Data centres need to replace the cooling of a 1U rack switch while it runs. The product is a plug-in fan tray for a bay in the switch. A technician in the aisle must swap it by hand in under a minute, with no tool and nothing to drop. It draws aisle air in at its front and blows it into the switch. A failed fan must be reported, and must not end the cooling. The tray may be set down on its rear end. A tray offered upside down must stop before it meets the plug.

It is a middle-priced product: cost matters, but failures in service matter more. The maker builds rack equipment. It has presses, a machine shop, welding, painting and board assembly, and buys mouldings, castings, plating, springs, fans and fasteners.

| Item | Target or limit (mm) |
|---|---|
| Volume | 40,000 a year |
| Bay | 99 wide, 42 high, 115 deep, mouth edges rounded 1; bays repeat every 112 across |
| Chassis threads | M3, 55 each side of the middle; 31.05 above the bay's floor on the left, 10.45 on the right |
| Bay's plug | 2 x 4 contacts, pitch 3, on the middle, 18 up; tip 99 behind the chassis face; up to 0.8 out of place |
| Bay's key | left wall, 3 thick, 2 proud, 20.75 up, from 98 behind the face |
| Heat | 150 W at 15 K rise, the switch resisting with 100 Pa |
| Supply | 12 V, 2 A at most |
| Standing out of the chassis in service | 20 at most |
| Finger room for pulling | 20 deep, 25 wide |
| Plugging and unplugging | 50 N at most; the tray withstands 50 N |
| Mass | 0.5 kg at most |
| Guards | front stops a 5 mm rod, rear a 12 mm finger |
| Radio noise | EN 55032 class A |

**Design reasoning**

Sizes are in mm. "Behind" means further into the switch.

**1. What the bay and the heat ask for**

The body is 98 wide and 41.5 high, which leaves 0.5 at each side and 0.5 under the bay's roof. Carrying off 150 W at 15 K takes 150 / (1.2 x 1005 x 15) = 8.3 l/s. The loads are 50 N on the grip, 50 N at the plug, and the tray's own weight of 4 N when it is carried by the grip.

**2. Two 40 mm fans side by side**

A single fan would leave nothing running after a failure. Three 30 mm fans would fit the width, but 3 x 30² is only 84% of 2 x 40², with one more fan to fail. I take two bought fans of 40 x 40 x 28, each giving 22 CFM (10.4 l/s) free and 450 Pa shut. Together they draw 2 x 9.7 / 12 = 1.62 A. They stand 12 apart, and their leads run in that gap.

**3. No roof over the fans**

A closed box needs 0.9 of floor, 0.1 of play, 40 of fan and 0.9 of roof: 41.9 in a bay of 42. That leaves 0.1 to slide in. So the carrier is an open channel, and the bay's own roof closes the space over the fans. Sheet steel roofs the tray only ahead of the fans and behind them.

**4. The air's path**

- The faceplate has 109 hexagons, 4.2 across flats at a pitch of 5.3. The webs are 1.1, more than the sheet's thickness, so they can be punched. The open area is 109 x 15.3 = 1,665 mm², about that of the two blade rings (1,576 mm²).
- The fans' inlets lie 49 behind the front. Fans set right against the grille would draw mainly through the holes ahead of their blades, and the handle's posts reach back 16.5 there.
- The fan bracket is the wall between the suction and pressure sides. A notch in it between the fans, 9.4 wide and 6 deep, leaks a little.
- The rear bridge has six slots 10.5 high, too low for a 12 mm finger.

At 8.3 l/s the air passes the grille at 5 m/s, a velocity head of 15 Pa. Allowing two heads each for grille and slots costs 60 Pa. A straight-line fan curve gives 270 Pa at this flow, so about 210 Pa is left for the switch.

**5. Meeting a plug nobody can see**

A rigidly mounted connector would have to take the 0.8 of error in its contacts. Instead the connector sits on a small board that floats 1 up, down and sideways on two shoulder screws, and its funnel catches 2.5. Ground makes first and presence last. The board passes on each fan's speed signal. It also carries an electronic fuse for each fan.

Plugging pushes the board against the bridge. The bridge is riveted to the walls at 34.5 up, and two tabs hold it in the floor. The tabs take 50 x 16.5 / 34 = 24 N.

The ears stop the tray with the connector's cells still 0.95 short of bottoming. Floor and walls run 1.65 past the connector, so the tray can stand on its end. A slot in the left wall, 4 x 13, takes the bay's key. Turned over, the tray meets the key about 12 short of home, before the funnel reaches the plug.

**6. A handle that folds**

A fixed bar with 20 of finger room, 4.5 of rod and the 1.8 of sheet ahead of the chassis stands out 26, over the limit of 20. A folding bar hangs flat in front of the grille and swings out to give 6.2 + 18.5 - 2.25 = 22.4 of room.

A loose bar would fold as soon as the tray was carried by it. The tray's weight gives 4 N x 55 = 220 N mm about the pivots. In each post a spring presses a 4 mm ball into a seat in the leg's tip, with a rim sloping at 45 degrees. With 36 N a ball, the two hold 2 x 36 x 3.55 = 256 N mm before friction. About 14 N on the bar, plus friction, folds it again.

**7. Ears, one high and one low**

The strip between two bays is 13 wide, and each ear takes 10.5. Two ears cannot stand side by side, so each keeps to its own half of the height, with its thread. Captive M3 thumbscrews travel 4. Free, their tips lie 0.5 inside the ferrule; driven home, they reach 3.5 into the chassis. A lug of the carrier backs each ear, and the ferrule is flared through both, so the clamp load goes into the carrier.

**8. Earthing the top seam**

Five sprung clips at a pitch of 20 sit on the cover's front edge. Their arch stands 0.85 high, and the bay presses it by 0.35.

**9. Sheet steel, riveted flush**

A plastic body would need metallising to screen. At 40,000 a year, steel 0.9 thick from progressive dies suits all five large pieces. Domed rivet heads would use up the 0.5 at each side, so the twelve rivets are countersunk. The nested sheets have 0.1 of play a side.

**Making**

| Piece | Material and process | What it asks |
|---|---|---|
| Carrier, cover, rear bridge | galvanised DX51D, progressive die | inside bends about 1 |
| Faceplate, fan bracket | DC01, progressive die, then zinc; the faceplate also painted | tighter bends of 0.45; earth faces masked |
| EMI clip | spring steel 301, 0.05, progressive die | wide crown radius |
| Handle | 304 rod, bent, drilled, milled, polished | bend radius over one diameter |
| Handle post | 11SMnPb30 bar, turned, milled, plated | round-ended slot |
| Board screw | C10C, cold-headed, thread rolled, zinc | modest head |
| Detent spring | 0.8 spring wire, coiled | clear of solid |
| Board, film | FR4, etched and populated; polycarbonate V0, die-cut | film cut clear of the headers |

Bought: fans, connector, fan headers and plugs, electronic fuses, captive screws, rivets, pins, balls, set screws, nuts, washers and fan screws.

**Assembly**

1. Pin the handle into its posts. Load ball, spring and set screw from behind.
2. Slide the clips onto the cover and rock their toes into the slots.
3. Bolt the posts to the faceplate and lay the cover over its flange.
4. Bolt the fans to the bracket.
5. Screw board and film to the bridge, check the float, and plug in the fans.
6. Lower bracket and bridge into the carrier together, as the leads join them.
7. Slide in the front, flare the captive screws and set the rivets.

**Check against the brief**

- Volume: met by the choice of processes. Cost: not costed.
- Bay: met. The body is 98 x 41.5 and ends 110.2 behind the chassis face; the ears keep 1.5 from the next tray's.
- Chassis threads: met, with screws on the given centres.
- Plug: not shown once home. The 0.8 plus 0.2 of play round the captive screws uses the whole float of 1, which leaves nothing for the tray's own tolerances. These must be summed, and the holes in board and film, the bridge's windows and the funnel enlarged to suit. On the way in it is met at nominal sizes: the tray may lie 0.5 to one side and the board 1, which with the 0.8 makes 2.3. A funnel that catches 2 would miss by 0.3, so this one catches 2.5 to each side. The board then crosses its whole 2 of float, and the tray slides the last 0.3. The connector's supplier may have to alter a mould for this funnel.
- Key and upside-down stop: met.
- Heat: to be tested in the switch; the estimate leaves about 210 Pa against 100.
- Supply: met when running, 1.62 A of the 2. The starting current must still be measured, as the fuses latch off at 1 A a fan.
- Standing out: met, 12.8 at the knobs with the screws home, and 16.8 with them free.
- Finger room: met, 22.4 deep over the 29 of straight bar.
- Plugging force: to be tested, as contacts and clips both drag.
- Withstanding 50 N: to be tested under a straight pull, for which I estimate 85 MPa in the honeycomb. Not shown for a lift, which may bend the faceplate (see below).
- Mass: met, about 0.4 kg (sheet steel 0.25, fans 0.10, the rest 0.06).
- Guards: met, 4.2 in front and 10.5 behind.
- Radio noise: to be tested.
- Swap by hand with nothing loose: met. The time is to be tested.
- Failed fan: reported by its speed signal. Whether the other cools enough isn't shown (see below). An electronic fuse on the board limits each fan to 1 A, so that a shorted fan leaves the other its 9.7 / 12 = 0.81 A. A melting fuse might not blow on a supply of 2 A.

Still open:

- **No flap behind the fans.** Air runs back through a stopped fan. I estimate 6.7 l/s is left even with no switch resistance, a rise of at least 19 K, so the tray must be swapped soon. The buyer has yet to say what rise the switch bears until then; if a test with one fan stopped shows more, each fan needs a flap.
- **The handle is no lever.** Lifting with 50 N against its stop brings one corner of the faceplate to an estimated 215 MPa, at which this sheet may yield. Before release the faceplate needs stiffening behind the posts, and the stress working out again.
- **Only the top seam is sprung to earth.** Elsewhere the tray meets the chassis at its two clamped lugs, and otherwise by chance. If the radio noise is too high, the sides and floor need clips too.

design.py (build123d, millimetres) builds the pieces and their assembly, and ends with product, the parts list, where each made piece names the folder of its shop programs. Its other words: bodies: what moves as one, the first standing still; joins: how the copies of a body hold; joints: a tree, each at 0 in the pose drawn; holds_by: the pair that keeps a setting, or hand, or load; flexible: thin and springy; stops: copies that meet at the end of a range; followers: pushed along until they touch; springs: their two ends; cables: drawn only; order: each copy with the way it comes from, and how far; show: about six seconds of the product at work; set: formed after fitting; slack: loose by nature, but captive; hosted: borne by the machine named in part_of; part_of: the larger machine; yearly: how many are made in a year; spec: the ratings, loads, sizes and flows of such a product; turn: leaves its place by turning; tools: tool points with their payload.

FILE: design.py
"""Hot-swap fan tray for a 1U switch. The faceplate's front is y = 0; air runs toward +y."""
from math import cos, radians, sin, sqrt, tan
from build123d import *

# Sheet metal
T = 0.9
R, R_TIGHT = 1.0, 0.45  # inside bend radii: galvanised sheet, soft DC01
BEND, TIGHT = R + T, R_TIGHT + T
CORNER, NOTCH_R = 0.5, 1  # punched corners, small and large
WIDTH, HEIGHT = 98, 41.5  # the floor runs unbroken under the fans, and the steel stands 0.5 over them
INSIDE = WIDTH / 2 - T
PLAY = 0.1  # between sheets that nest; the rivets close it
NESTED = INSIDE - PLAY
M3, M3_CLEAR, M3_NUT = 3, 3.2, (5.5, 2.4, 5.2, 4)  # lock nut: flats, hexagon's height, crown, height
RIVET_D, RIVET_HEAD, RIVET_BULB, RIVET_CONE = 2.4, 4.2, 3.5, 120  # flush blind rivets
SINK_HOLE, RIVET_HOLE, PASS_HOLE = 2.5, 2.8, 3.2  # in the outer, inner and middle sheet
MARK_LEG, MARK_WIDTH, MARK_DEPTH, MARK_GAP = 5, 0.4, 0.2, 1.8  # the two coined strokes of a label's corner stand apart

# Fans: fan 40, holes on a square of 32
FAN, FAN_LENGTH, FAN_PITCH, FAN_HOLE = 40, 28, 32, 3.5
FAN_X, FAN_Y, FAN_Z = 26, 49, T + PLAY + FAN / 2
FAN_FLANGE, FAN_RIB = 3.5, 7
FAN_BORE, FAN_HUB, FAN_STRUT, FAN_BLADES, TIP_GAP = 38, 21, 3, 5, 0.5
FAN_CENTRES = [(side * FAN_X, FAN_Z) for side in (-1, 1)]
FAN_SCREWS = [(x + i * FAN_PITCH / 2, z + j * FAN_PITCH / 2) for x, z in FAN_CENTRES for i in (-1, 1) for j in (-1, 1)]

# Carrier
FRONT = 3.2  # the floor begins here, outside the faceplate's foot
WALL_LOW, WALL_STEP, WALL_END, WALL_R = HEIGHT - 1.6, 40, 102.5, 2
DEPTH, GUARD_Z = 112, 27  # floor and walls run on past the connector and guard it; the slope leads into the bay
KEY_WIDTH, KEY_DEPTH = 4, 13  # a slot in the left wall takes the bay's key; turned over, the right wall meets it before the connector mates
KEY = [(DEPTH - y, (HEIGHT + side * KEY_WIDTH) / 2, NOTCH_R) for y, side in ((0, 1), (KEY_DEPTH, 1), (KEY_DEPTH, -1), (0, -1))]
WALL_TOP = [(WALL_STEP, WALL_LOW), (WALL_STEP, HEIGHT), (WALL_END, HEIGHT, WALL_R), (DEPTH, GUARD_Z, WALL_R)]
LUG_TIP, LUG_Z, LUG_WIDTH, LUG_R, LUG_HOLE = 59.7, 3, 16, 0.75, 4.7  # a lug of each wall backs the ear and carries the thumbscrew's load
FACE_RIVET, COVER_RIVET, BRIDGE_RIVET = [(y, HEIGHT - 7) for y in (17, 33, 87)]  # (y, z) in each wall
BRACKET_RIVETS = [(43.5, 10), (43.5, 31)]
WALL_RIVETS = [COVER_RIVET, BRIDGE_RIVET, *BRACKET_RIVETS]
FLOOR_RIVETS = [(-30, 9), (30, 9)]  # (x, y)
SKIRT = 11.5  # depth of the side flanges of cover and bridge

# Faceplate
FACE_HALF, EAR_HALF, EAR_HEIGHT, EAR_R, RELIEF = 49.7, 60.2, 20, 1.5, 0.6
LIP, FOOT_HALF, FOOT_DEPTH = 2.4, 46.2, 14  # the flanges run on under the cover and over the floor
LEG_Y, LEG_HALF = (13, 21), NESTED - T - PLAY
FACE_MARK = (-47.5, 3.5)
HEX, HEX_PITCH, HEX_COLUMNS, HEX_ROWS = 4.2, 5.3, 10, 6  # columns each side of the middle one
HEX_AT_POSTS = [(3, 2), (4, 2), (4, 3), (5, 1), (5, 2), (5, 3)]  # (column, row) left solid behind the posts
HEXAGONS = [(column * HEX_PITCH * sqrt(3) / 2, HEIGHT / 2 + (HEX_ROWS / 2 - 0.25 - row - column % 2 / 2) * HEX_PITCH)
            for column in range(-HEX_COLUMNS, HEX_COLUMNS + 1) for row in range(HEX_ROWS)
            if (abs(column), row) not in HEX_AT_POSTS and not (column < -5 and row == HEX_ROWS - 1)]

# Cover and its EMI clips
COVER_Y = (LIP + 0.2, 38.8)
NOTCH_X, NOTCH_WIDTH, NOTCH_Z = 1, 9.4, HEIGHT - 6  # the notch between the fans, in cover and bracket
TONGUE_WIDTH, TONGUE_Y, TONGUE_BEND, TONGUE_LENGTH, TONGUE_ANGLE = 6.8, 23, 24, 12, 4
CLIP_XS = [20 * i for i in range(-2, 3)]
CLIP_Y, CLIP_LAND, CLIP_SLOT = 5.8, 5.4, (10.2, 1.5)  # each clip grips a land between a notch and a slot
CLIP_WIDTH, CLIP_T, CLIP_SLIT, CLIP_R = 9.6, 0.05, 0.3, 0.5
CLIP_SLOPE, CLIP_CROWN = 25, 5.5  # a bay 42 high presses the arch by 0.35; it stays elastic when pressed flat
CLIP_SLITS, CLIP_SPINE = (-CLIP_WIDTH / 6, CLIP_WIDTH / 6), -0.25
CLIP_LEG, CLIP_HEEL, CLIP_SHOULDER, CLIP_FOOT, CLIP_PRESS = 0.5, -3.1, 0.06, 3.05, 0.04
CLIP_TOE, CLIP_HOOK = 0.5, 80  # the toes turn down into the slot and hook behind the land
LEG_WINDOW, LEG_WINDOW_Y = (10.4, 3.4), CLIP_Y - 0.5  # in the faceplate's flange: the leg swings into it as the arch flattens
RISE, BEARING = tan(radians(CLIP_SLOPE)), CLIP_LAND / 2 - CLIP_PRESS  # the fingers press on the land's rear edge
CLIP_PEAK, CLIP_DIP = (BEARING + CLIP_HEEL - CLIP_SHOULDER / RISE) / 2, (BEARING - CLIP_FOOT) * RISE
CLIP_INSIDE = [(CLIP_LEG, -T), (CLIP_HEEL, -T), (CLIP_HEEL, CLIP_SHOULDER), (CLIP_PEAK, (BEARING - CLIP_PEAK) * RISE), (CLIP_FOOT, CLIP_DIP),
               (CLIP_FOOT + CLIP_TOE * cos(radians(CLIP_HOOK)), CLIP_DIP - CLIP_TOE * sin(radians(CLIP_HOOK)))]
FLANGE_TOP = HEIGHT - T - CLIP_T  # the clips' heels stand on the faceplate's flange

# Fan bracket
STRIP_HALF, STRIP_DEPTH = 45, FAN_Y - COVER_Y[1] - 0.2
WING_Z = (BEND + PLAY, HEIGHT - 2.5)
OPENING_TOP = HEIGHT - TIGHT - T - PLAY  # the openings have the fans' bore, with a flat that keeps a thickness from the bend

# Interface board, in its own plane: it lies behind the bridge's wall and floats on two shoulder screws
BOARD_T, BOARD_Z, FILM_T, FLOAT = 1.6, 18, 0.25, 1
BOARD_HALF = [(10, -13), (20, -5), (20, 5), (10, 13)]  # its corners are cut off to free the vents
BOARD_SCREWS = [(-14, 0), (14, 0)]
SHOULDER_D, SHOULDER, SCREW_HEAD, SCREW_THREAD = 4.5, FILM_T + BOARD_T + 0.25, (9, 1.6), 4
FLOAT_TURN = 4  # degrees, until the holes meet the shoulders
BOARD_HOLE_D, LEAD_D = SHOULDER_D + 2 * FLOAT, 1.02
MATE, MATE_PITCH, MATE_PEGS = (15.6, 7.4, 9), 3, [(-7.5, -2.44), (7.5, -2.44)]  # 2 x 4 blind-mate header
MATE_PINS = [((i - 1.5) * MATE_PITCH, (j - 0.5) * MATE_PITCH) for j in (1, 0) for i in range(4)]
CELL, CELL_DEPTH, FUNNEL, FUNNEL_CATCH, THROAT = 2.5, 6.5, (17.8, 11.8, 4), 2.5, 1
HEADER, HEADER_YS, HEADER_HOLE, PIN = (10.2, 5.8, 3.2), (-9.5, 9.5), 1.19, 0.64  # four-wire fan header, pitch 2.54
HEADER_XS = [(i - 1.5) * 2.54 for i in range(4)]
FUSE, FUSES = (3, 3, 1), [(9, y) for y in HEADER_YS]  # an electronic fuse beside each fan header's leads
LEAD_WINDOW, HEADER_WINDOW = (12, 6), (10.6, 6)  # in the film; those in the wall are larger by the float
CUT_OUTS = [(0, *LEAD_WINDOW)] + [(y, *HEADER_WINDOW) for y in HEADER_YS]
FILM_NOTCH = [(HEADER_WINDOW[0] / 2, y) for y in (BOARD_HALF[-1][1], HEADER_YS[1] - HEADER_WINDOW[1] / 2)]
FILM_HALF = [(x, -y) for x, y in FILM_NOTCH[::-1]] + BOARD_HALF + FILM_NOTCH
HEADER_KEY = (5.1, 1, 11.7)  # the wall that keys the plug
PLUG, WIRE = (10.4, 3.7, 10), 1.3

# Rear bridge
BRIDGE_Y = (81, 95.5)
BRIDGE_HALF = NESTED - BEND
BRIDGE_MARK = (-24, 92.3)
VENT_END, VENT_HEIGHT, VENTS = 44.6, 10.5, [(15.6, 32), (20.5, 20), (15.6, 8)]  # (inner x, z); too low for a finger
SMALL_HOLES, SMALL_D = [(-11.6, 34), (11.6, 34)], 2
COLLAR = 1  # drawn and tapped M3, for the board's screws
TAB_X, TAB_WIDTH = 11.6, 6  # the tabs lead the mating force into the floor
TAB_SLOT = (TAB_WIDTH + 0.6, T + 2 * PLAY)
BOARD_Y = BRIDGE_Y[1] + FILM_T

# Folding handle
POST_X, POST_Z, POST_D, POST_LENGTH, POST_EDGE = 20, HEIGHT / 2 + 3, 10, 9, 0.4
STUD_D, STUD_PITCH, STUD_LENGTH, STUD_RUN_OUT = 7, 0.75, 5.5, 1.2  # M7 x 0.75; its nut takes 1 N m
STUD_FLATS, STUD_PLAY = 6.2, 0.1  # two flats key the post in the faceplate
BARREL_D, BARREL_LENGTH = 6, 16.5  # the stud runs on plain, and houses the spring
PIVOT, SLOT_WIDTH, SLOT_FLOOR = 6.2, 6, 3.3
ROD, REACH, HANDLE_BEND, NOSE, NOSE_R = 4.5, 18.5, 5.5, 2.5, 2
PIN_D, PIN_LENGTH, EYE_D = 1.5, POST_D, 1.8  # the eye clears the pin's free diameter
BALL_D, POCKET_D, BALL_SEAT = 4, 4.2, 3.55  # swung out, the ball's centre lies this far from the pin, in a seat with flanks of 45 degrees
GRUB_D, GRUB_PITCH, GRUB_LENGTH, GRUB_TAP = 5, 0.8, 5, 7  # a set screw M5 with a locking patch shuts the pocket, flush with the barrel's end
SPRING_D, SPRING_WIRE, SPRING_SEAT = 4, 0.8, GRUB_LENGTH - BARREL_LENGTH
BALL_AT = PIVOT - ROD / 2 - BALL_D / 2
SPRING_TOP = BALL_AT - sqrt(BALL_D ** 2 - (SPRING_D - 2 * SPRING_WIRE) ** 2) / 2
WASHER, PANEL_NUT = (7.4, 12.5, 0.8), (10, 2)  # bore, outside, thickness; flats, height

# Captive thumbscrews, M3 x 0.5, bought whole; heights from the ear's front
THUMBS = [(side * 55, HEIGHT / 2 - side * 10.3) for side in (-1, 1)]
KNOB_D, KNOB_Z, KNURLS, KNURL_DEPTH = 7.2, (6.3, 15), 30, 0.15
KNOB_EDGE, KNOB_MOUTH = 0.3, 4.9
KNOB_BORE, LIP_BORE, LIP_T = 6.1, 5.6, 0.5
HEAD_D, HEAD_T, RECESS = 4.8, 0.6, (3.2, 0.8, 1.4)
FERRULE_D, FERRULE_BORE, FERRULE_RIM, RIM_T = 5.5, 3.4, 6, 0.6
TAIL_D, TAIL_HOLE, FLARE = 4.3, 4.4, 0.45
TRAVEL, SCREW_TIP, THREAD_LENGTH = 4, 0.5 - 2 * T, 7  # when free, the tip lies inside the ferrule
FERRULE_TOP = KNOB_Z[0] + LIP_T + RIM_T

UP = (Align.CENTER, Align.CENTER, Align.MIN)
DOWN = (Align.CENTER, Align.CENTER, Align.MAX)


def folded(plane, outside, width, radius=R):
    """Sheet of this width about the plane; its outer face runs anticlockwise through the points."""
    with BuildPart() as sheet:
        with BuildSketch(plane):
            with BuildLine():
                FilletPolyline(*outside, radius=radius + T)
                offset(amount=T, side=Side.LEFT)
            make_face()
        extrude(amount=width / 2, both=True)
    return sheet.part


def channel(plane, half, back, tips, width, radius=R):
    """A U with its back at this height and its two tips, rounded, below."""
    with BuildPart() as sheet:
        add(folded(plane, [(half, tips), (half, back), (-half, back), (-half, tips)], width, radius))
        fillet(sheet.edges().group_by(Axis(plane.origin, plane.y_dir))[0].group_by(SortBy.LENGTH)[0], CORNER)
    return sheet.part


def plate(corners, radius=CORNER):
    """An outline with rounded corners; a third number gives a corner its own radius."""
    with BuildSketch() as outline:
        with BuildLine():
            Polyline(*[corner[:2] for corner in corners], close=True)
        make_face()
        for x, y, r in [(*corner, radius)[:3] for corner in corners]:
            if r:
                fillet(outline.vertices().sort_by_distance((x, y))[0], r)
    return outline.sketch if outline.face().normal_at().Z > 0 else -outline.face()


def mirrored(half):
    """The corners of a symmetric outline, from those of its right half."""
    return half + [(-x, *rest) for x, *rest in reversed(half)]


def on_walls(x, points):
    """Places that look outward on both sides, x from the middle, at each (y, z)."""
    return [Location((side * x, y, z), (0, 90 * side, 0)) for side in (-1, 1) for y, z in points]


def under_floor(z=0):
    """Places that look down, at the floor's rivets."""
    return [Location((x, y, z), (180, 0, 0)) for x, y in FLOOR_RIVETS]


def on_face(x, z, y=0):
    """A place whose z looks toward the front."""
    return Location((x, y, z), (90, 0, 0))


def turned(profile):
    with BuildPart() as piece:
        with BuildSketch(Plane.XZ):
            with BuildLine():
                Polyline(*profile, close=True)
            make_face()
        revolve(axis=Axis.Z)
    return piece.part


def label_corner(x, y, way):
    """The two strokes (x, y, length, angle) of a corner that opens to the right, and up or down."""
    middle, length = (MARK_LEG + MARK_GAP) / 2, MARK_LEG - MARK_GAP
    return [(x + middle, y, length, 0), (x, y + way * MARK_LEG / 2, MARK_LEG, 90)]


def coined(plane, strokes):
    with BuildPart() as marks:
        with BuildSketch(plane):
            for x, y, length, angle in strokes:
                with Locations((x, y)):
                    Rectangle(length, MARK_WIDTH, rotation=angle)
        extrude(amount=-MARK_DEPTH)
    return marks.part


def cross_recess(top):
    with BuildPart() as recess:
        with BuildSketch(Plane.XY.offset(top)):  # straight flanks
            Rectangle(*RECESS[:2], rotation=45)
            Rectangle(*RECESS[:2], rotation=-45)
        extrude(amount=-RECESS[2])
    return recess.part


def make_carrier():
    half = WIDTH / 2
    with BuildPart() as carrier:
        add(folded(Plane.XZ.offset(-DEPTH / 2), [(-half, HEIGHT), (-half, 0), (half, 0), (half, HEIGHT)], DEPTH))
        with BuildSketch(Plane.YZ):  # the walls' outline
            add(plate([(DEPTH, -1, 0), (FRONT, -1, 0), (FRONT, LUG_Z), (T, LUG_Z), (T, WALL_LOW), *WALL_TOP]))
        extrude(amount=WIDTH, both=True, mode=Mode.INTERSECT)
        with BuildPart(mode=Mode.PRIVATE) as lug:
            add(folded(Plane.XY.offset(LUG_Z + (LUG_WIDTH - HEIGHT) / 2), [(INSIDE, FRONT), (INSIDE, T), (LUG_TIP, T)], LUG_WIDTH, LUG_R))
            fillet(lug.edges().group_by(Axis.X)[-1].filter_by(Axis.Y), NOTCH_R)
        with Locations(*[Location((0, 0, HEIGHT / 2), (0, turn, 0)) for turn in (0, 180)]):  # low on the right, high on the left
            with Locations((INSIDE, 0, LUG_Z + LUG_WIDTH + T - HEIGHT / 2)):
                Box(2 * BEND, 2 * FRONT, HEIGHT / 2, align=DOWN, mode=Mode.SUBTRACT)
            add(lug.part)
        with Locations(*[Location((x, 2 * T, z), (-90, 0, 0)) for x, z in THUMBS]):
            CounterSinkHole(LUG_HOLE / 2, TAIL_D / 2 + FLARE, T, counter_sink_angle=90)
        with BuildSketch(Plane.YZ.offset(-half)):  # the key's slot, with a rounded mouth
            add(plate([(DEPTH + 1, HEIGHT, 0), (DEPTH, HEIGHT, 0), *KEY, (DEPTH, 0, 0), (DEPTH + 1, 0, 0)]))
        extrude(amount=T, mode=Mode.SUBTRACT)
        with Locations(*[(side * TAB_X, BRIDGE_Y[1] - T / 2) for side in (-1, 1)]):
            Box(*TAB_SLOT, T, align=UP, mode=Mode.SUBTRACT)
        with Locations(*on_walls(half, [FACE_RIVET, *WALL_RIVETS]), *under_floor()):
            CounterSinkHole(SINK_HOLE / 2, RIVET_HEAD / 2, T, counter_sink_angle=RIVET_CONE)
    return carrier.part


def make_faceplate():
    top, shoulder, relief = FLANGE_TOP, FLANGE_TOP - TIGHT, FLANGE_TOP - TIGHT - RELIEF
    upper = [(FACE_HALF, EAR_HEIGHT, NOTCH_R), (FACE_HALF, shoulder), (NESTED, shoulder, 0), (-NESTED, shoulder, 0), (-NESTED, relief),
             (-FACE_HALF, relief), (-FACE_HALF, HEIGHT), (-EAR_HALF, HEIGHT, EAR_R), (-EAR_HALF, HEIGHT - EAR_HEIGHT, EAR_R)]
    with BuildPart() as face:
        add(folded(Plane.YZ, [(LEG_Y[1], top), (0, top), (0, T), (FOOT_DEPTH, T)], 2 * NESTED, R_TIGHT))
        with BuildSketch():  # the flanges narrow behind their lips
            add(plate(mirrored([(NESTED, -1, 0), (NESTED, LIP), (FOOT_HALF, LIP), (FOOT_HALF, LEG_Y[1], 0)])))
        extrude(amount=HEIGHT, mode=Mode.INTERSECT)
        with BuildSketch(Plane.XZ):  # the lower half is the upper one, turned round
            add(plate(upper + [(-x, HEIGHT - z, *r) for x, z, *r in upper]))
        extrude(amount=-T)
        add(channel(Plane.XZ.offset(-sum(LEG_Y) / 2), LEG_HALF, top, HEIGHT - SKIRT, LEG_Y[1] - LEG_Y[0], R_TIGHT))
        with BuildSketch(Plane.XY.offset(top)):
            with Locations(*[(x, LEG_WINDOW_Y) for x in CLIP_XS]):
                RectangleRounded(*LEG_WINDOW, CORNER)
        extrude(amount=-T, mode=Mode.SUBTRACT)
        with BuildSketch(Plane.XZ):
            with Locations((-POST_X, POST_Z), (POST_X, POST_Z)):
                Circle((STUD_D + STUD_PLAY) / 2)
            with Locations((0, POST_Z)):
                Rectangle(WIDTH, STUD_FLATS + STUD_PLAY, mode=Mode.INTERSECT)
            with Locations(*HEXAGONS):
                RegularPolygon(HEX / 2, 6, major_radius=False)
            with Locations(*THUMBS):
                Circle(TAIL_HOLE / 2)
        extrude(amount=-T, mode=Mode.SUBTRACT)
        with Locations(*on_walls(LEG_HALF, [FACE_RIVET]), *under_floor(T)):
            Hole(RIVET_HOLE / 2, T)
        add(coined(Plane.XZ, label_corner(*FACE_MARK, 1)), mode=Mode.SUBTRACT)
    return face.part


def make_cover():
    """Its top is z = 0."""
    droop = TONGUE_LENGTH * cos(radians(TONGUE_ANGLE)), TONGUE_LENGTH * sin(radians(TONGUE_ANGLE))
    with BuildPart() as cover:
        add(channel(Plane.XZ.offset(-sum(COVER_Y) / 2), NESTED, 0, -SKIRT, COVER_Y[1] - COVER_Y[0]))
        with BuildSketch():
            with Locations(*[(x, CLIP_Y + side * (CLIP_LAND + CLIP_SLOT[1]) / 2) for x in CLIP_XS for side in (-1, 1)]):
                Rectangle(*CLIP_SLOT)
            with Locations((NOTCH_X, TONGUE_Y)):
                RectangleRounded(NOTCH_WIDTH, COVER_Y[1], CORNER, align=(Align.CENTER, Align.MIN))
        extrude(amount=-T, mode=Mode.SUBTRACT)
        add(folded(Plane.YZ.offset(NOTCH_X), [(TONGUE_BEND + droop[0], -droop[1]), (TONGUE_BEND, 0), (TONGUE_Y, 0)], TONGUE_WIDTH))
        for (y, z), d in ((FACE_RIVET, PASS_HOLE), (COVER_RIVET, RIVET_HOLE)):
            with Locations(*on_walls(NESTED, [(y, z - HEIGHT)])):
                Hole(d / 2, T)
    return cover.part


def make_bracket():
    """The fans' seat is y = 0."""
    with BuildPart() as bracket:
        add(folded(Plane.YZ, [(0, T), (0, HEIGHT), (-STRIP_DEPTH, HEIGHT)], 2 * STRIP_HALF, R_TIGHT))
        add(channel(Plane.XY.offset(sum(WING_Z) / 2), NESTED, 0, -STRIP_DEPTH, WING_Z[1] - WING_Z[0], R_TIGHT))
        with BuildSketch(Plane.XZ):
            with Locations(*FAN_CENTRES):
                Circle(FAN_BORE / 2)
            Rectangle(WIDTH, 2 * OPENING_TOP, mode=Mode.INTERSECT)
            with Locations((NOTCH_X, HEIGHT)):
                RectangleRounded(NOTCH_WIDTH, 2 * (HEIGHT - NOTCH_Z), NOTCH_R)
        extrude(amount=STRIP_DEPTH, mode=Mode.SUBTRACT)
        with Locations(*[on_face(x, z, -T) for x, z in FAN_SCREWS]):
            Hole(M3_CLEAR / 2, T)
        with Locations(*on_walls(NESTED, [(y - FAN_Y, z) for y, z in BRACKET_RIVETS])):
            Hole(RIVET_HOLE / 2, T)
    return bracket.part

def make_bridge():
    """The back of its wall is y = 0."""
    front, wing_end = BRIDGE_Y[0] - BRIDGE_Y[1], -BEND - T
    with BuildPart() as bridge:
        add(folded(Plane.YZ, [(0, T), (0, HEIGHT), (front, HEIGHT)], 2 * BRIDGE_HALF))
        add(channel(Plane.XZ.offset(-(front + wing_end) / 2), NESTED, HEIGHT, HEIGHT - SKIRT, wing_end - front))
        with BuildSketch(Plane.XZ):  # tabs into the floor
            with Locations((-TAB_X, T), (TAB_X, T)):
                Rectangle(TAB_WIDTH, T - PLAY, align=(Align.CENTER, Align.MAX))
        extrude(amount=T)
        with BuildSketch(Plane.XZ):
            for x, z in VENTS:
                with Locations(*[(side * (x + VENT_END) / 2, z) for side in (-1, 1)]):
                    RectangleRounded(VENT_END - x, VENT_HEIGHT, NOTCH_R)
            for y, width, height in CUT_OUTS:
                with Locations((0, BOARD_Z - y)):
                    RectangleRounded(width + 2 * FLOAT, height + 2 * FLOAT, CORNER)
            with Locations(*SMALL_HOLES):
                Circle(SMALL_D / 2)
        extrude(amount=T, mode=Mode.SUBTRACT)
        with Locations(*[on_face(x, BOARD_Z - y) for x, y in BOARD_SCREWS]):
            Cylinder((M3 + T) / 2, T + COLLAR, align=UP)
            Hole(M3 / 2)
        add(coined(Plane((0, -BRIDGE_Y[1], HEIGHT)), label_corner(*BRIDGE_MARK, -1)), mode=Mode.SUBTRACT)
        with Locations(*on_walls(NESTED, [(BRIDGE_RIVET[0] - BRIDGE_Y[1], BRIDGE_RIVET[1])])):
            Hole(RIVET_HOLE / 2, T)
    return bridge.part


def make_clip():
    """Three arched fingers on a leg that slides under the land; their toes snap down into the slot. The cover's top is z = 0."""
    with BuildPart() as clip:
        with BuildSketch(Plane.YZ):
            with BuildLine():
                FilletPolyline(*CLIP_INSIDE, radius=[CLIP_R, CLIP_R, CLIP_CROWN, CLIP_R])
                offset(amount=CLIP_T, side=Side.RIGHT)
            make_face()
        extrude(amount=CLIP_WIDTH / 2, both=True)
        with BuildSketch(*[Plane.YZ.offset(x) for x in CLIP_SLITS]):
            Polygon((-CLIP_LAND, CLIP_SPINE), (CLIP_LEG, CLIP_SPINE), (BEARING, -T), (CLIP_LAND, -T), (CLIP_LAND, CLIP_LAND), (-CLIP_LAND, CLIP_LAND), align=None)
        extrude(amount=CLIP_SLIT / 2, both=True, mode=Mode.SUBTRACT)
    return clip.part


def make_handle():
    """It turns about x. Each leg ends in a dome, with a seat for the ball in its tip."""
    with BuildPart() as handle:
        with BuildLine(Plane.XZ):
            FilletPolyline((-POST_X, NOSE), (-POST_X, -REACH), (POST_X, -REACH), (POST_X, NOSE), radius=HANDLE_BEND)
        with BuildSketch(Plane.XY.offset(NOSE)):
            with Locations((-POST_X, 0)):
                Circle(ROD / 2)
        sweep()
        fillet(handle.edges().group_by(Axis.Z)[-1], NOSE_R)
        with Locations((-POST_X, 0, BALL_SEAT), (POST_X, 0, BALL_SEAT)):
            Sphere(BALL_D / 2, mode=Mode.SUBTRACT)
        Cylinder(EYE_D / 2, 3 * POST_X, rotation=(0, 90, 0), mode=Mode.SUBTRACT)
    return handle.part


def make_post():
    """Its shoulder is z = 0, and the slot opens toward -y."""
    with BuildPart() as post:
        Cylinder(STUD_D / 2, STUD_LENGTH, align=DOWN)
        chamfer(post.edges().sort_by(Axis.Z)[0], (STUD_D - BARREL_D) / 2)
        Box(POST_D, STUD_FLATS, STUD_LENGTH, align=DOWN, mode=Mode.INTERSECT)
        Cylinder(BARREL_D / 2, BARREL_LENGTH, align=DOWN)
        Cylinder(POST_D / 2, POST_LENGTH, align=UP)
        chamfer(post.edges().sort_by(Axis.Z)[-1], POST_EDGE)
        with BuildSketch(Plane.XY.offset(SLOT_FLOOR)):
            with Locations((0, -POST_D / 2)):
                SlotCenterToCenter(POST_D, SLOT_WIDTH, rotation=90)
        extrude(amount=POST_LENGTH, mode=Mode.SUBTRACT)
        Hole(POCKET_D / 2)
        with Locations((0, 0, -BARREL_LENGTH)):
            Cylinder(GRUB_D / 2, GRUB_TAP, align=UP, mode=Mode.SUBTRACT)
        with Locations((0, 0, PIVOT)):
            Cylinder(PIN_D / 2, POST_D, rotation=(0, 90, 0), mode=Mode.SUBTRACT)
    return post.part


def make_board_screw():
    """Its shoulder seats on z = 0, and leaves the board loose under the head."""
    top = SHOULDER + SCREW_HEAD[1]
    with BuildPart() as screw:
        with Locations((0, 0, SHOULDER)):
            Cylinder(SCREW_HEAD[0] / 2, SCREW_HEAD[1], align=UP)
        chamfer(screw.edges().sort_by(Axis.Z)[-1], CORNER)
        Cylinder(SHOULDER_D / 2, SHOULDER, align=UP)
        Cylinder(M3 / 2, SCREW_THREAD, align=DOWN)
        chamfer(screw.edges().sort_by(Axis.Z)[0], 0.3)
        add(cross_recess(top), mode=Mode.SUBTRACT)
    return screw.part


def make_spring():
    with BuildPart() as spring:
        Cylinder(SPRING_D / 2, SPRING_TOP - SPRING_SEAT, align=UP)
        Hole(SPRING_D / 2 - SPRING_WIRE)
    return spring.part


def make_board():
    with BuildPart() as board:
        with BuildSketch():
            Polygon(*mirrored(BOARD_HALF), align=None)
            for holes, d in ((BOARD_SCREWS, BOARD_HOLE_D), (MATE_PINS + MATE_PEGS, LEAD_D),
                             ([(x, y) for x in HEADER_XS for y in HEADER_YS], HEADER_HOLE)):
                with Locations(*holes):
                    Circle(d / 2, mode=Mode.SUBTRACT)
        extrude(amount=BOARD_T)
    return board.part


def make_film():
    with BuildPart() as film:
        with BuildSketch():
            add(plate(mirrored(FILM_HALF)))
            with Locations(*BOARD_SCREWS):
                Circle(BOARD_HOLE_D / 2, mode=Mode.SUBTRACT)
            RectangleRounded(*LEAD_WINDOW, CORNER, mode=Mode.SUBTRACT)
        extrude(amount=FILM_T)
    return film.part


# Bought parts

def make_fan_frame():
    """The inlet face is z = 0, the struts lie at the outlet."""
    with BuildPart() as frame:
        with BuildSketch(Plane.XY, Plane.XY.offset(FAN_LENGTH - FAN_FLANGE)):
            RectangleRounded(FAN, FAN, 3)
        extrude(amount=FAN_FLANGE)
        with BuildSketch():
            Circle(FAN / 2 - 0.1)
            for angle in (45, -45):  # closed corners carry the long screws
                SlotCenterToCenter(FAN_PITCH * sqrt(2), FAN_RIB, rotation=angle)
        extrude(amount=FAN_LENGTH)
        Cylinder(FAN_BORE / 2, FAN_LENGTH, align=UP, mode=Mode.SUBTRACT)
        with GridLocations(FAN_PITCH, FAN_PITCH, 2, 2):
            Cylinder(FAN_HOLE / 2, FAN_LENGTH, align=UP, mode=Mode.SUBTRACT)
        with BuildSketch(Plane.XY.offset(FAN_LENGTH)):
            Circle(FAN_HUB / 2)
            for angle in (0, 90):
                Rectangle(FAN_BORE + 0.5, 2, rotation=angle)
        extrude(amount=-FAN_STRUT)
    return frame.part


def make_fan_rotor():
    low, high, tip = 1, FAN_LENGTH - FAN_STRUT - 0.5, FAN_BORE / 2 - TIP_GAP
    with BuildPart() as blade:
        for r, lean in ((FAN_HUB / 2 - 2.5, 58), (tip + 0.5, 40)):
            half = 7 / sin(radians(lean))
            with BuildSketch(Plane((r, 0, 11), (0, cos(radians(lean)), -sin(radians(lean))), (1, 0, 0))):
                with BuildLine():
                    ThreePointArc((-half, 0), (0, -2), (half, 0))
                    ThreePointArc((half, 0), (0, -1), (-half, 0))
                make_face()
        loft()
        Cylinder(tip, high, align=UP, mode=Mode.INTERSECT)
    with BuildPart() as rotor:
        with Locations((0, 0, low)):
            Cylinder(FAN_HUB / 2, high - low, align=UP)
        fillet(rotor.edges().sort_by(Axis.Z)[0], 2)
        with PolarLocations(0, FAN_BLADES):
            add(blade.part)
    return rotor.part


def make_connector():
    """It stands on the board. A funnel leads the bay's plug into a straight throat, and that into the eight cells."""
    throat = (3 * MATE_PITCH + CELL, MATE_PITCH + CELL)
    with BuildPart() as connector:
        Box(*MATE, align=UP)
        with Locations((0, 0, MATE[2])):
            Box(*FUNNEL, align=UP)
            Box(*throat, THROAT, align=UP, mode=Mode.SUBTRACT)
        for z, flare in ((THROAT, 0), (FUNNEL[2], FUNNEL_CATCH)):
            with BuildSketch(Plane.XY.offset(MATE[2] + z)):
                Rectangle(*[size + 2 * flare for size in throat])
        loft(mode=Mode.SUBTRACT)
        with Locations(*[(x, y, MATE[2]) for x, y in MATE_PINS]):
            Box(CELL, CELL, CELL_DEPTH, align=DOWN, mode=Mode.SUBTRACT)
        for (x, y), lead in zip(MATE_PINS, (1, 0, 0, -0.5, 1, 0, 0, 0)):  # ground makes first, presence last
            with Locations((x, y, -3)):
                Box(PIN, PIN, MATE[2] + 1 + lead, align=UP)
        with Locations(*MATE_PEGS):
            Cylinder(0.48, BOARD_T, align=DOWN)
    return connector.part


def make_header():
    with BuildPart() as header:
        Box(*HEADER, align=UP)
        with Locations((0, (HEADER_KEY[1] - HEADER[1]) / 2)):
            Box(*HEADER_KEY, align=UP)
        with Locations(*[(x, 0, -3) for x in HEADER_XS]):
            Box(PIN, PIN, HEADER[2] + 10, align=UP)
    return header.part


def make_plug():
    with BuildPart() as plug:
        Box(*PLUG, align=UP)
        with Locations(*[(x, PLUG[1] / 2, 1) for x in HEADER_XS]):  # a rib over each contact
            Cylinder(1, PLUG[2] - 1, align=UP)
        fillet(plug.edges().filter_by(GeomType.CIRCLE).group_by(Axis.Z)[-1], 0.6)
        with Locations(*[(x, 0) for x in HEADER_XS]):
            Box(PIN, PIN - 0.04, 7.5, align=UP, mode=Mode.SUBTRACT)  # the contacts grip the pins
    return plug.part


def make_knob():
    """Its lip is rolled in under the ferrule's rim."""
    low, high = KNOB_Z[0] + LIP_T, KNOB_Z[1]
    with BuildPart() as knob:
        add(turned([(KNOB_BORE / 2, low), (LIP_BORE / 2, low), (LIP_BORE / 2, KNOB_Z[0]), (KNOB_D / 2 - LIP_T, KNOB_Z[0]), (KNOB_D / 2, low),
                    (KNOB_D / 2, high - KNOB_EDGE), (KNOB_D / 2 - KNOB_EDGE, high), (KNOB_MOUTH / 2, high),
                    (KNOB_MOUTH / 2, high - HEAD_T), (KNOB_BORE / 2, high - HEAD_T)]))
        with BuildSketch(Plane.XY.offset(low)):  # straight knurl
            with PolarLocations(KNOB_D / 2 + KNURL_DEPTH, KNURLS):
                RegularPolygon(2 * KNURL_DEPTH, 4)
        extrude(amount=high - low, mode=Mode.SUBTRACT)
    return knob.part


def make_thumb_screw():
    top, seat = KNOB_Z[1], FERRULE_TOP + TRAVEL
    with BuildPart() as screw:
        add(turned([(0, SCREW_TIP), (M3 / 2 - 0.3, SCREW_TIP), (M3 / 2, SCREW_TIP + 0.3), (M3 / 2, seat), (KNOB_BORE / 2, seat),
                    (KNOB_BORE / 2, top - HEAD_T), (HEAD_D / 2, top - HEAD_T), (HEAD_D / 2, top), (0, top)]))
        chamfer(screw.edges().group_by(Axis.Z)[-1], KNOB_EDGE)
        add(cross_recess(top), mode=Mode.SUBTRACT)
    return screw.part


def make_ferrule():
    """Its tail passes through ear and lug, and is flared into the lug's countersink."""
    neck = FERRULE_TOP - RIM_T  # the return spring inside and the tail's knurl are left undrawn
    return turned([(TAIL_D / 2, 0), (FERRULE_D / 2, 0), (FERRULE_D / 2, neck), (FERRULE_RIM / 2, neck), (FERRULE_RIM / 2, FERRULE_TOP),
                   (FERRULE_BORE / 2, FERRULE_TOP), (FERRULE_BORE / 2, -2 * T), (TAIL_D / 2 + FLARE, -2 * T), (TAIL_D / 2, FLARE - 2 * T)])


def make_pan_screw(length, head=5.6, height=2.4):
    with BuildPart() as screw:
        Cylinder(head / 2, height, align=UP)
        fillet(screw.edges().sort_by(Axis.Z)[-1], height / 2)
        Cylinder(M3 / 2, length, align=DOWN)
        add(cross_recess(height), mode=Mode.SUBTRACT)
    return screw.part


def make_set_screw():
    with BuildPart() as screw:
        Cylinder(GRUB_D / 2, GRUB_LENGTH, align=DOWN)
        chamfer(screw.edges().sort_by(Axis.Z)[0], 0.6)
        with BuildSketch():
            RegularPolygon(GRUB_D / 4, 6, major_radius=False)
        extrude(amount=-2, mode=Mode.SUBTRACT)
    return screw.part


def make_rivet(grip):
    """As set, with the mandrel's stub in it."""
    r, bulb, sink = RIVET_D / 2, RIVET_BULB / 2, (RIVET_HEAD - RIVET_D) / 2 / tan(radians(RIVET_CONE / 2))
    return turned([(0, -sink), (0.6 * r, -sink), (0.6 * r, 0), (RIVET_HEAD / 2, 0), (r, -sink), (r, -grip), (bulb, -grip),
                   (bulb, -grip - r), (r, -grip - RIVET_D), (0, -grip - RIVET_D)])


def make_nut(d, flats, hexagon, crown=0, height=0):
    with BuildPart() as nut:
        with BuildSketch():
            RegularPolygon(flats / 2, 6, major_radius=False)
        extrude(amount=hexagon)
        if crown:
            Cylinder(crown / 2, height, align=UP)
        Hole(d / 2)
    return nut.part


def make_washer():
    with BuildPart() as washer:
        Cylinder(WASHER[1] / 2, WASHER[2], align=UP)  # drawn without its teeth
        Hole(WASHER[0] / 2)
    return washer.part


def make_pin():
    with BuildPart() as pin:
        Cylinder(PIN_D / 2, PIN_LENGTH)
        chamfer(pin.edges().filter_by(GeomType.CIRCLE), 0.15)
        Cylinder(PIN_D / 2 - 0.3, PIN_LENGTH, mode=Mode.SUBTRACT)
        Box(0.2, PIN_D, PIN_LENGTH, align=(Align.CENTER, Align.MAX, Align.CENTER), mode=Mode.SUBTRACT)
    return pin.part


if __name__ == "__main__":
    fans = [Location((x, FAN_Y, z), (-90, 0, 0)) for x, z in FAN_CENTRES]
    posts = [on_face(side * POST_X, POST_Z) for side in (-1, 1)]
    thumbs = [on_face(x, z) for x, z in THUMBS]
    board = Location((0, BOARD_Y, BOARD_Z), (-90, 0, 0))
    headers = [board * Location((0, y, 0), (180, 0, 0)) for y in HEADER_YS]
    frame, rotor, clip, post, knob = make_fan_frame(), make_fan_rotor(), make_clip(), make_post(), make_knob()
    rivet, fan_screw, nut = make_rivet(2 * T + PLAY), make_pan_screw(35), make_nut(M3, *M3_NUT)
    assembly = Compound(children=[
        Location() * make_carrier(),  # Carrier-1
        Location() * make_faceplate(),  # Faceplate-1
        Pos(0, 0, HEIGHT) * make_cover(),  # Cover-1
        Pos(0, FAN_Y, 0) * make_bracket(),  # Fan bracket-1
        Pos(0, BRIDGE_Y[1], 0) * make_bridge(),  # Rear bridge-1
        *[Pos(x, CLIP_Y, HEIGHT) * clip for x in CLIP_XS],  # EMI clip
        *[place * rivet for place in on_walls(WIDTH / 2, WALL_RIVETS)],  # Case rivet
        *[place * make_rivet(2 * T) for place in under_floor()],  # Floor rivet
        *[place * make_rivet(3 * T + 2 * PLAY) for place in on_walls(WIDTH / 2, [FACE_RIVET])],  # Face rivet
        *[place * frame for place in fans],  # Fan frame
        *[place * rotor for place in fans],  # Fan rotor
        *[on_face(x, z, FAN_Y - T) * fan_screw for x, z in FAN_SCREWS],  # Fan screw
        *[Location((x, FAN_Y + FAN_LENGTH, z), (-90, 0, 0)) * nut for x, z in FAN_SCREWS],  # Fan nut
        board * make_board(),  # Interface board-1
        board * Pos(0, 0, -FILM_T) * make_film(),  # Insulating film-1
        board * Pos(0, 0, BOARD_T) * make_connector(),  # Blind-mate connector-1
        *[board * Pos(x, y, BOARD_T) * Box(*FUSE, align=UP) for x, y in FUSES],  # Electronic fuse
        *[place * make_header() for place in headers],  # Fan header
        *[place * Pos(0, 0, HEADER[2]) * make_plug() for place in headers],  # Fan plug
        *[board * Pos(x, y, -FILM_T) * make_board_screw() for x, y in BOARD_SCREWS],  # Board screw
        Pos(0, -PIVOT, POST_Z) * make_handle(),  # Handle-1
        *[place * post for place in posts],  # Handle post
        *[place * Location((0, 0, PIVOT), (0, 90, 0)) * make_pin() for place in posts],  # Pivot pin
        *[place * Pos(0, 0, BALL_AT) * Sphere(BALL_D / 2) for place in posts],  # Detent ball
        *[place * Pos(0, 0, SPRING_SEAT) * make_spring() for place in posts],  # Detent spring
        *[place * Location((0, 0, -BARREL_LENGTH), (180, 0, 0)) * make_set_screw() for place in posts],  # Detent screw
        *[place * Location((0, 0, -T), (180, 0, 0)) * make_washer() for place in posts],  # Post washer
        *[place * Location((0, 0, -T - WASHER[2]), (180, 0, 0)) * make_nut(STUD_D, *PANEL_NUT) for place in posts],  # Post nut
        *[place * make_ferrule() for place in thumbs],  # Ferrule
        *[place * make_thumb_screw() for place in thumbs],  # Thumbscrew
        *[place * knob for place in thumbs],  # Knob
    ])


def copies(name, count):
    return [f"{name}-{n}" for n in range(1, count + 1)]


def put(names, way=None, travel=0):
    return {"put": names, "from": way, "travel": travel} if way else {"put": names}


def thread(male, d, pitch, start, end):
    return {"male": male, "d": d, "pitch": pitch, "from": [0, 0, start], "to": [0, 0, end]}


def fan_wire(side, x, z):
    """From a plug, in a slack loop between the fans, to the strut of the fan on that side."""
    mouth, rank = BOARD_Y - HEADER[2] - PLUG[2], side * x
    return {"d": WIRE, "finish": "black rubber", "through": [
        ["board", [x, mouth, z], [0, -1, 0]],
        ["tray", [x * 0.6, 64 + rank / 2, (z + FAN_Z) / 2], [0, 0, side]],
        ["tray", [side * (FAN_X - FAN / 2), FAN_Y + FAN_LENGTH - FAN_STRUT / 2, FAN_Z - rank * side * 0.55], [side, 0, 0]]]}


FRONTWARD, BACKWARD, ABOVE, BELOW, LEFT, RIGHT = [0, -1, 0], [0, 1, 0], [0, 0, 1], [0, 0, -1], [-1, 0, 0], [1, 0, 0]
FAN_NAME = "fan 40 x 40 x 28, 12 V 9.7 W 22 CFM 450 Pa, four wires"
CAPTIVE = "captive panel screw M3 x 0.5, spring-loaded, flare-in with knurled tail, knob 7.2, cross recess, travel 4, panel 1.8"
ZINC = "#80857f zinc steel"  # matt grey
GALVANISED = {"material": "galvanised steel DX51D", "finish": ZINC}
RIVET = {"bought": "steel blind rivet 2.4 x 5, countersunk 120, grip 1.5 to 3", "material": "mild steel", "finish": "zinc steel", "grams": 0.17, "set": True}
BOTH, RIVETS, SWING = (1, 2), copies("Case rivet", 8), [-7, 103]

product = {
    "name": "Switch fan tray",
    "yearly": 40000,
    "part_of": "network switch",
    "pieces": {
        "Carrier": {"folder": "carrier", **GALVANISED},
        "Cover": {"folder": "cover", **GALVANISED},
        "Rear bridge": {"folder": "bridge", **GALVANISED, "threads": [
            {"male": False, "d": M3, "pitch": 0.5, "from": [x, 0, BOARD_Z - y], "to": [x, -T - COLLAR, BOARD_Z - y]} for x, y in BOARD_SCREWS]},
        "Fan bracket": {"folder": "bracket", "material": "steel DC01", "finish": ZINC},
        "Faceplate": {"folder": "faceplate", "material": "steel DC01", "finish": "#303232 paint"},
        "EMI clip": {"folder": "clip", "material": "stainless spring steel 301", "finish": "stainless steel", "flexible": True},
        "Handle": {"folder": "handle", "material": "stainless steel 304", "finish": "polished stainless steel"},
        "Handle post": {"folder": "post", "material": "free-cutting steel 11SMnPb30", "finish": "chrome",
                        "threads": [thread(True, STUD_D, STUD_PITCH, -STUD_LENGTH, -STUD_RUN_OUT),
                                    thread(False, GRUB_D, GRUB_PITCH, -BARREL_LENGTH, GRUB_TAP - BARREL_LENGTH)]},
        "Detent spring": {"folder": "detent_spring", "material": "spring steel", "finish": "oiled spring steel"},

        "Board screw": {"folder": "board_screw", "material": "cold-heading steel C10C", "finish": "zinc steel",  # its locking patch is not listed
                        "threads": [thread(True, M3, 0.5, -SCREW_THREAD, -0.5)]},
        "Interface board": {"folder": "board", "material": "FR4", "finish": "black plastic"},

        "Insulating film": {"folder": "film", "material": "PC V0", "finish": "black plastic"},
        "Fan frame": {"bought": FAN_NAME, "material": "PBT-GF30 V0", "finish": "black plastic", "grams": 30},
        "Fan rotor": {"bought": FAN_NAME, "material": "PBT-GF30 V0", "finish": "black plastic", "grams": 18},
        "Blind-mate connector": {"bought": "blind-mate header 2 x 4 with funnel catching 2.5, pitch 3, 5 A, gold contacts, ground makes first", "material": "PA6-GF30 V0", "finish": "black plastic", "grams": 2},
        "Electronic fuse": {"bought": "electronic fuse 12 V, limit 1 A, latching, 3 x 3 x 1", "material": "FR4", "finish": "black plastic", "grams": 0.03},  # moulded epoxy, close to FR4
        "Fan header": {"bought": "fan header 1 x 4, pitch 2.54, 2.5 A, keyed", "material": "PA6 V0", "finish": "black plastic", "grams": 0.4},
        "Fan plug": {"bought": "fan plug 1 x 4, pitch 2.54, crimp contacts", "material": "PA6 V0", "finish": "black plastic", "grams": 0.6},
        "Ferrule": {"bought": CAPTIVE, "material": "mild steel", "finish": "nickel", "grams": 1, "set": True},
        "Thumbscrew": {"bought": CAPTIVE, "material": "hardened steel", "finish": "nickel", "grams": 1.4, "hosted": True,
                       "threads": [thread(True, M3, 0.5, SCREW_TIP, SCREW_TIP + THREAD_LENGTH)]},
        "Knob": {"bought": CAPTIVE, "material": "aluminium", "finish": "aluminium", "grams": 0.3},
        "Case rivet": RIVET,
        "Floor rivet": RIVET,
        "Face rivet": RIVET,
        "Fan screw": {"bought": "ISO7045 M3x35"},
        "Fan nut": {"bought": "ISO10511 M3"},
        "Post nut": {"bought": "thin panel nut M7x0.75, hexagon 10, 2 thick, brass", "material": "brass", "finish": "nickel", "grams": 0.88,
                     "threads": [thread(False, STUD_D, STUD_PITCH, 0, PANEL_NUT[1])]},
        "Post washer": {"bought": "toothed lock washer DIN 6797 J 7.4", "material": "spring steel", "finish": "zinc steel", "grams": 0.4},
        "Detent ball": {"bought": "BALL 4"},
        "Detent screw": {"bought": "ISO4026 M5x5"},
        "Pivot pin": {"bought": "slotted spring pin ISO 8752 1.5 x 10, heavy duty, 1.58 kN", "material": "spring steel",
                      "finish": "oiled spring steel", "grams": 0.08, "flexible": True},
    },
    "bodies": {"tray": [], "handle": ["Handle-1"],
               "board": ["Interface board-1", "Insulating film-1", "Blind-mate connector-1", *copies("Electronic fuse", 2),
                         *copies("Fan header", 2), *copies("Fan plug", 2)],
               **{f"ball {n}": [f"Detent ball-{n}"] for n in BOTH},
               **{f"rotor {n}": [f"Fan rotor-{n}"] for n in BOTH},
               **{f"thumbscrew {n}": [f"Thumbscrew-{n}", f"Knob-{n}"] for n in BOTH}},
    "joins": [*[[clip, "Cover-1", "snap"] for clip in copies("EMI clip", 5)],
              ["Insulating film-1", "Interface board-1", "glue"],
              ["Blind-mate connector-1", "Interface board-1", "solder"],
              *[join for n in BOTH for join in (
                  [f"Electronic fuse-{n}", "Interface board-1", "solder"],
                  [f"Fan header-{n}", "Interface board-1", "solder"],
                  [f"Fan plug-{n}", f"Fan header-{n}", "press"],  # held by its sprung contacts
                  [f"Pivot pin-{n}", f"Handle post-{n}", "press"], [f"Ferrule-{n}", "Carrier-1", "stake"])]],
    "joints": [{"name": "handle", "type": "hinge", "on": "tray", "moves": "handle", "at": [0, -PIVOT, POST_Z], "axis": LEFT,
                "range": SWING, "holds_by": ["Detent ball-1", "Handle-1"]},  # both balls hold it, and both posts stop it
               {"name": "float", "type": "hinge", "on": "tray", "moves": "board", "at": [0, BOARD_Y, BOARD_Z], "axis": BACKWARD,
                "range": [-FLOAT_TURN, FLOAT_TURN], "slack": True},  # the board also shifts by its float, across and up
               *[{"name": f"ball {n}", "type": "slide", "on": "tray", "moves": f"ball {n}", "at": [x, -BALL_AT, POST_Z], "axis": BACKWARD,
                  "range": [BALL_SEAT - PIVOT + BALL_AT, 0.35]} for n, x in zip(BOTH, (-POST_X, POST_X))],
               *[{"name": f"fan {n}", "type": "hinge", "on": "tray", "moves": f"rotor {n}", "at": [x, FAN_Y, z], "axis": BACKWARD}
                 for n, (x, z) in zip(BOTH, FAN_CENTRES)],
               *[{"name": f"thumbscrew {n}", "type": "turn-slide", "on": "tray", "moves": f"thumbscrew {n}", "at": [x, 0, z], "axis": BACKWARD,
                  "range": [0, TRAVEL]} for n, (x, z) in zip(BOTH, THUMBS)]],  # in the chassis's thread it advances 0.5 a turn
    "stops": [{"joint": "handle", "at": at, "between": ["Handle-1", "Handle post-1"]} for at in SWING]
             + [{"joint": f"thumbscrew {n}.slide", "at": at, "between": [f"{piece}-{n}", f"Ferrule-{n}"]}
                for n in BOTH for at, piece in ((0, "Knob"), (TRAVEL, "Thumbscrew"))],
    "followers": [{"joint": f"ball {n}", "between": [f"Detent ball-{n}", "Handle-1"], "toward": -1} for n in BOTH],
    "springs": [{"copy": f"Detent spring-{n}", "from": ["tray", [x, -SPRING_SEAT, POST_Z]], "to": [f"ball {n}", [x, -SPRING_TOP, POST_Z]]}
                for n, x in zip(BOTH, (-POST_X, POST_X))],
    "cables": [fan_wire(side, x, BOARD_Z - y) for side, y in zip((-1, 1), HEADER_YS) for x in HEADER_XS],
    "order": [
        {"group": "grip", "steps": [
            put(copies("Handle post", 2)), put(["Handle-1"], FRONTWARD, 10), put(["Pivot pin-1"], LEFT, 12), put(["Pivot pin-2"], RIGHT, 12),
            *[put(copies(piece, 2), BACKWARD, 22) for piece in ("Detent ball", "Detent spring", "Detent screw")]]},
        {"group": "lid", "steps": [  # the clips slide on with their toes tilted up, and are rocked down into the slots
            put(["Cover-1"]), {**put(copies("EMI clip", 5), FRONTWARD, 8), "turn": {"at": [0, CLIP_Y + CLIP_LEG, HEIGHT - T], "axis": RIGHT, "angle": 14}}]},
        {"group": "front", "steps": [
            put(["Faceplate-1"]), put(["@grip"], FRONTWARD, 20), put(copies("Post washer", 2), BACKWARD, 25), put(copies("Post nut", 2), BACKWARD, 25),
            put(["@lid"], ABOVE, 20)]},
        {"group": "fans", "steps": [
            put(["Fan bracket-1"]), *[put([f"Fan frame-{n}", f"Fan rotor-{n}"], BACKWARD, 10) for n in BOTH],
            put(copies("Fan screw", 8), FRONTWARD, 40), put(copies("Fan nut", 8), BACKWARD, 10)]},
        {"group": "board", "steps": [
            put(["Interface board-1"]), put(copies("Electronic fuse", 2), BACKWARD, 8), put(copies("Fan header", 2), FRONTWARD, 8), put(["Blind-mate connector-1"], BACKWARD, 8),
            put(["Insulating film-1"], FRONTWARD, 15)]},
        {"group": "rear", "steps": [
            put(["Rear bridge-1"]), put(["@board"], BACKWARD, 20), put(copies("Board screw", 2), BACKWARD, 20), put(copies("Fan plug", 2), FRONTWARD, 15)]},
        put(["Carrier-1"]), put(["@fans", "@rear"], ABOVE, 45),  # fans and bridge go in together, as the leads join them
        put(["@front"], FRONTWARD, 45), *[put([f"Ferrule-{n}", f"Thumbscrew-{n}", f"Knob-{n}"], FRONTWARD, 5) for n in BOTH],
        put(RIVETS[:4] + ["Face rivet-1"], LEFT, 8), put(RIVETS[4:] + ["Face rivet-2"], RIGHT, 8), put(copies("Floor rivet", 2), BELOW, 8)],
    "show": [{"move": {"handle": 90}, "seconds": 1},
             {"move": {f"thumbscrew {n}.{way}": to for n in BOTH for way, to in (("slide", TRAVEL), ("turn", 720))}, "seconds": 1.5},
             {"move": {"handle": 0}, "seconds": 1},
             {"move": {"fan 1": 2160, "fan 2": 2160}, "seconds": 2.5, "steady": True}],
    "spec": {"size": [2 * EAR_HALF, DEPTH + KNOB_Z[1], 42.4], "grams": 400, "volts": 12, "watts": 19.5,
             "mates": [["Fan frame-1", "fan 40"], ["Fan bracket-1", "fan 40 seat"], ["Thumbscrew-1", "M3"]],
             "swap": {"pull": FRONTWARD, "grip": "Handle-1", "release": "thumbscrew 1", "tools": False, "undo": copies("Thumbscrew", 2)},  # both screws release it
             "floats": {"Blind-mate connector-1": FLOAT},
             "air": {"in": FRONTWARD, "watts": 150, "rise": 15},
             "loads": [{"on": "Handle-1", "newtons": 50, "way": FRONTWARD, "at": [0, -PIVOT, POST_Z - REACH]},
                       {"on": "Blind-mate connector-1", "newtons": 50, "way": FRONTWARD, "at": [0, BOARD_Y + BOARD_T + MATE[2], BOARD_Z]}]},
}
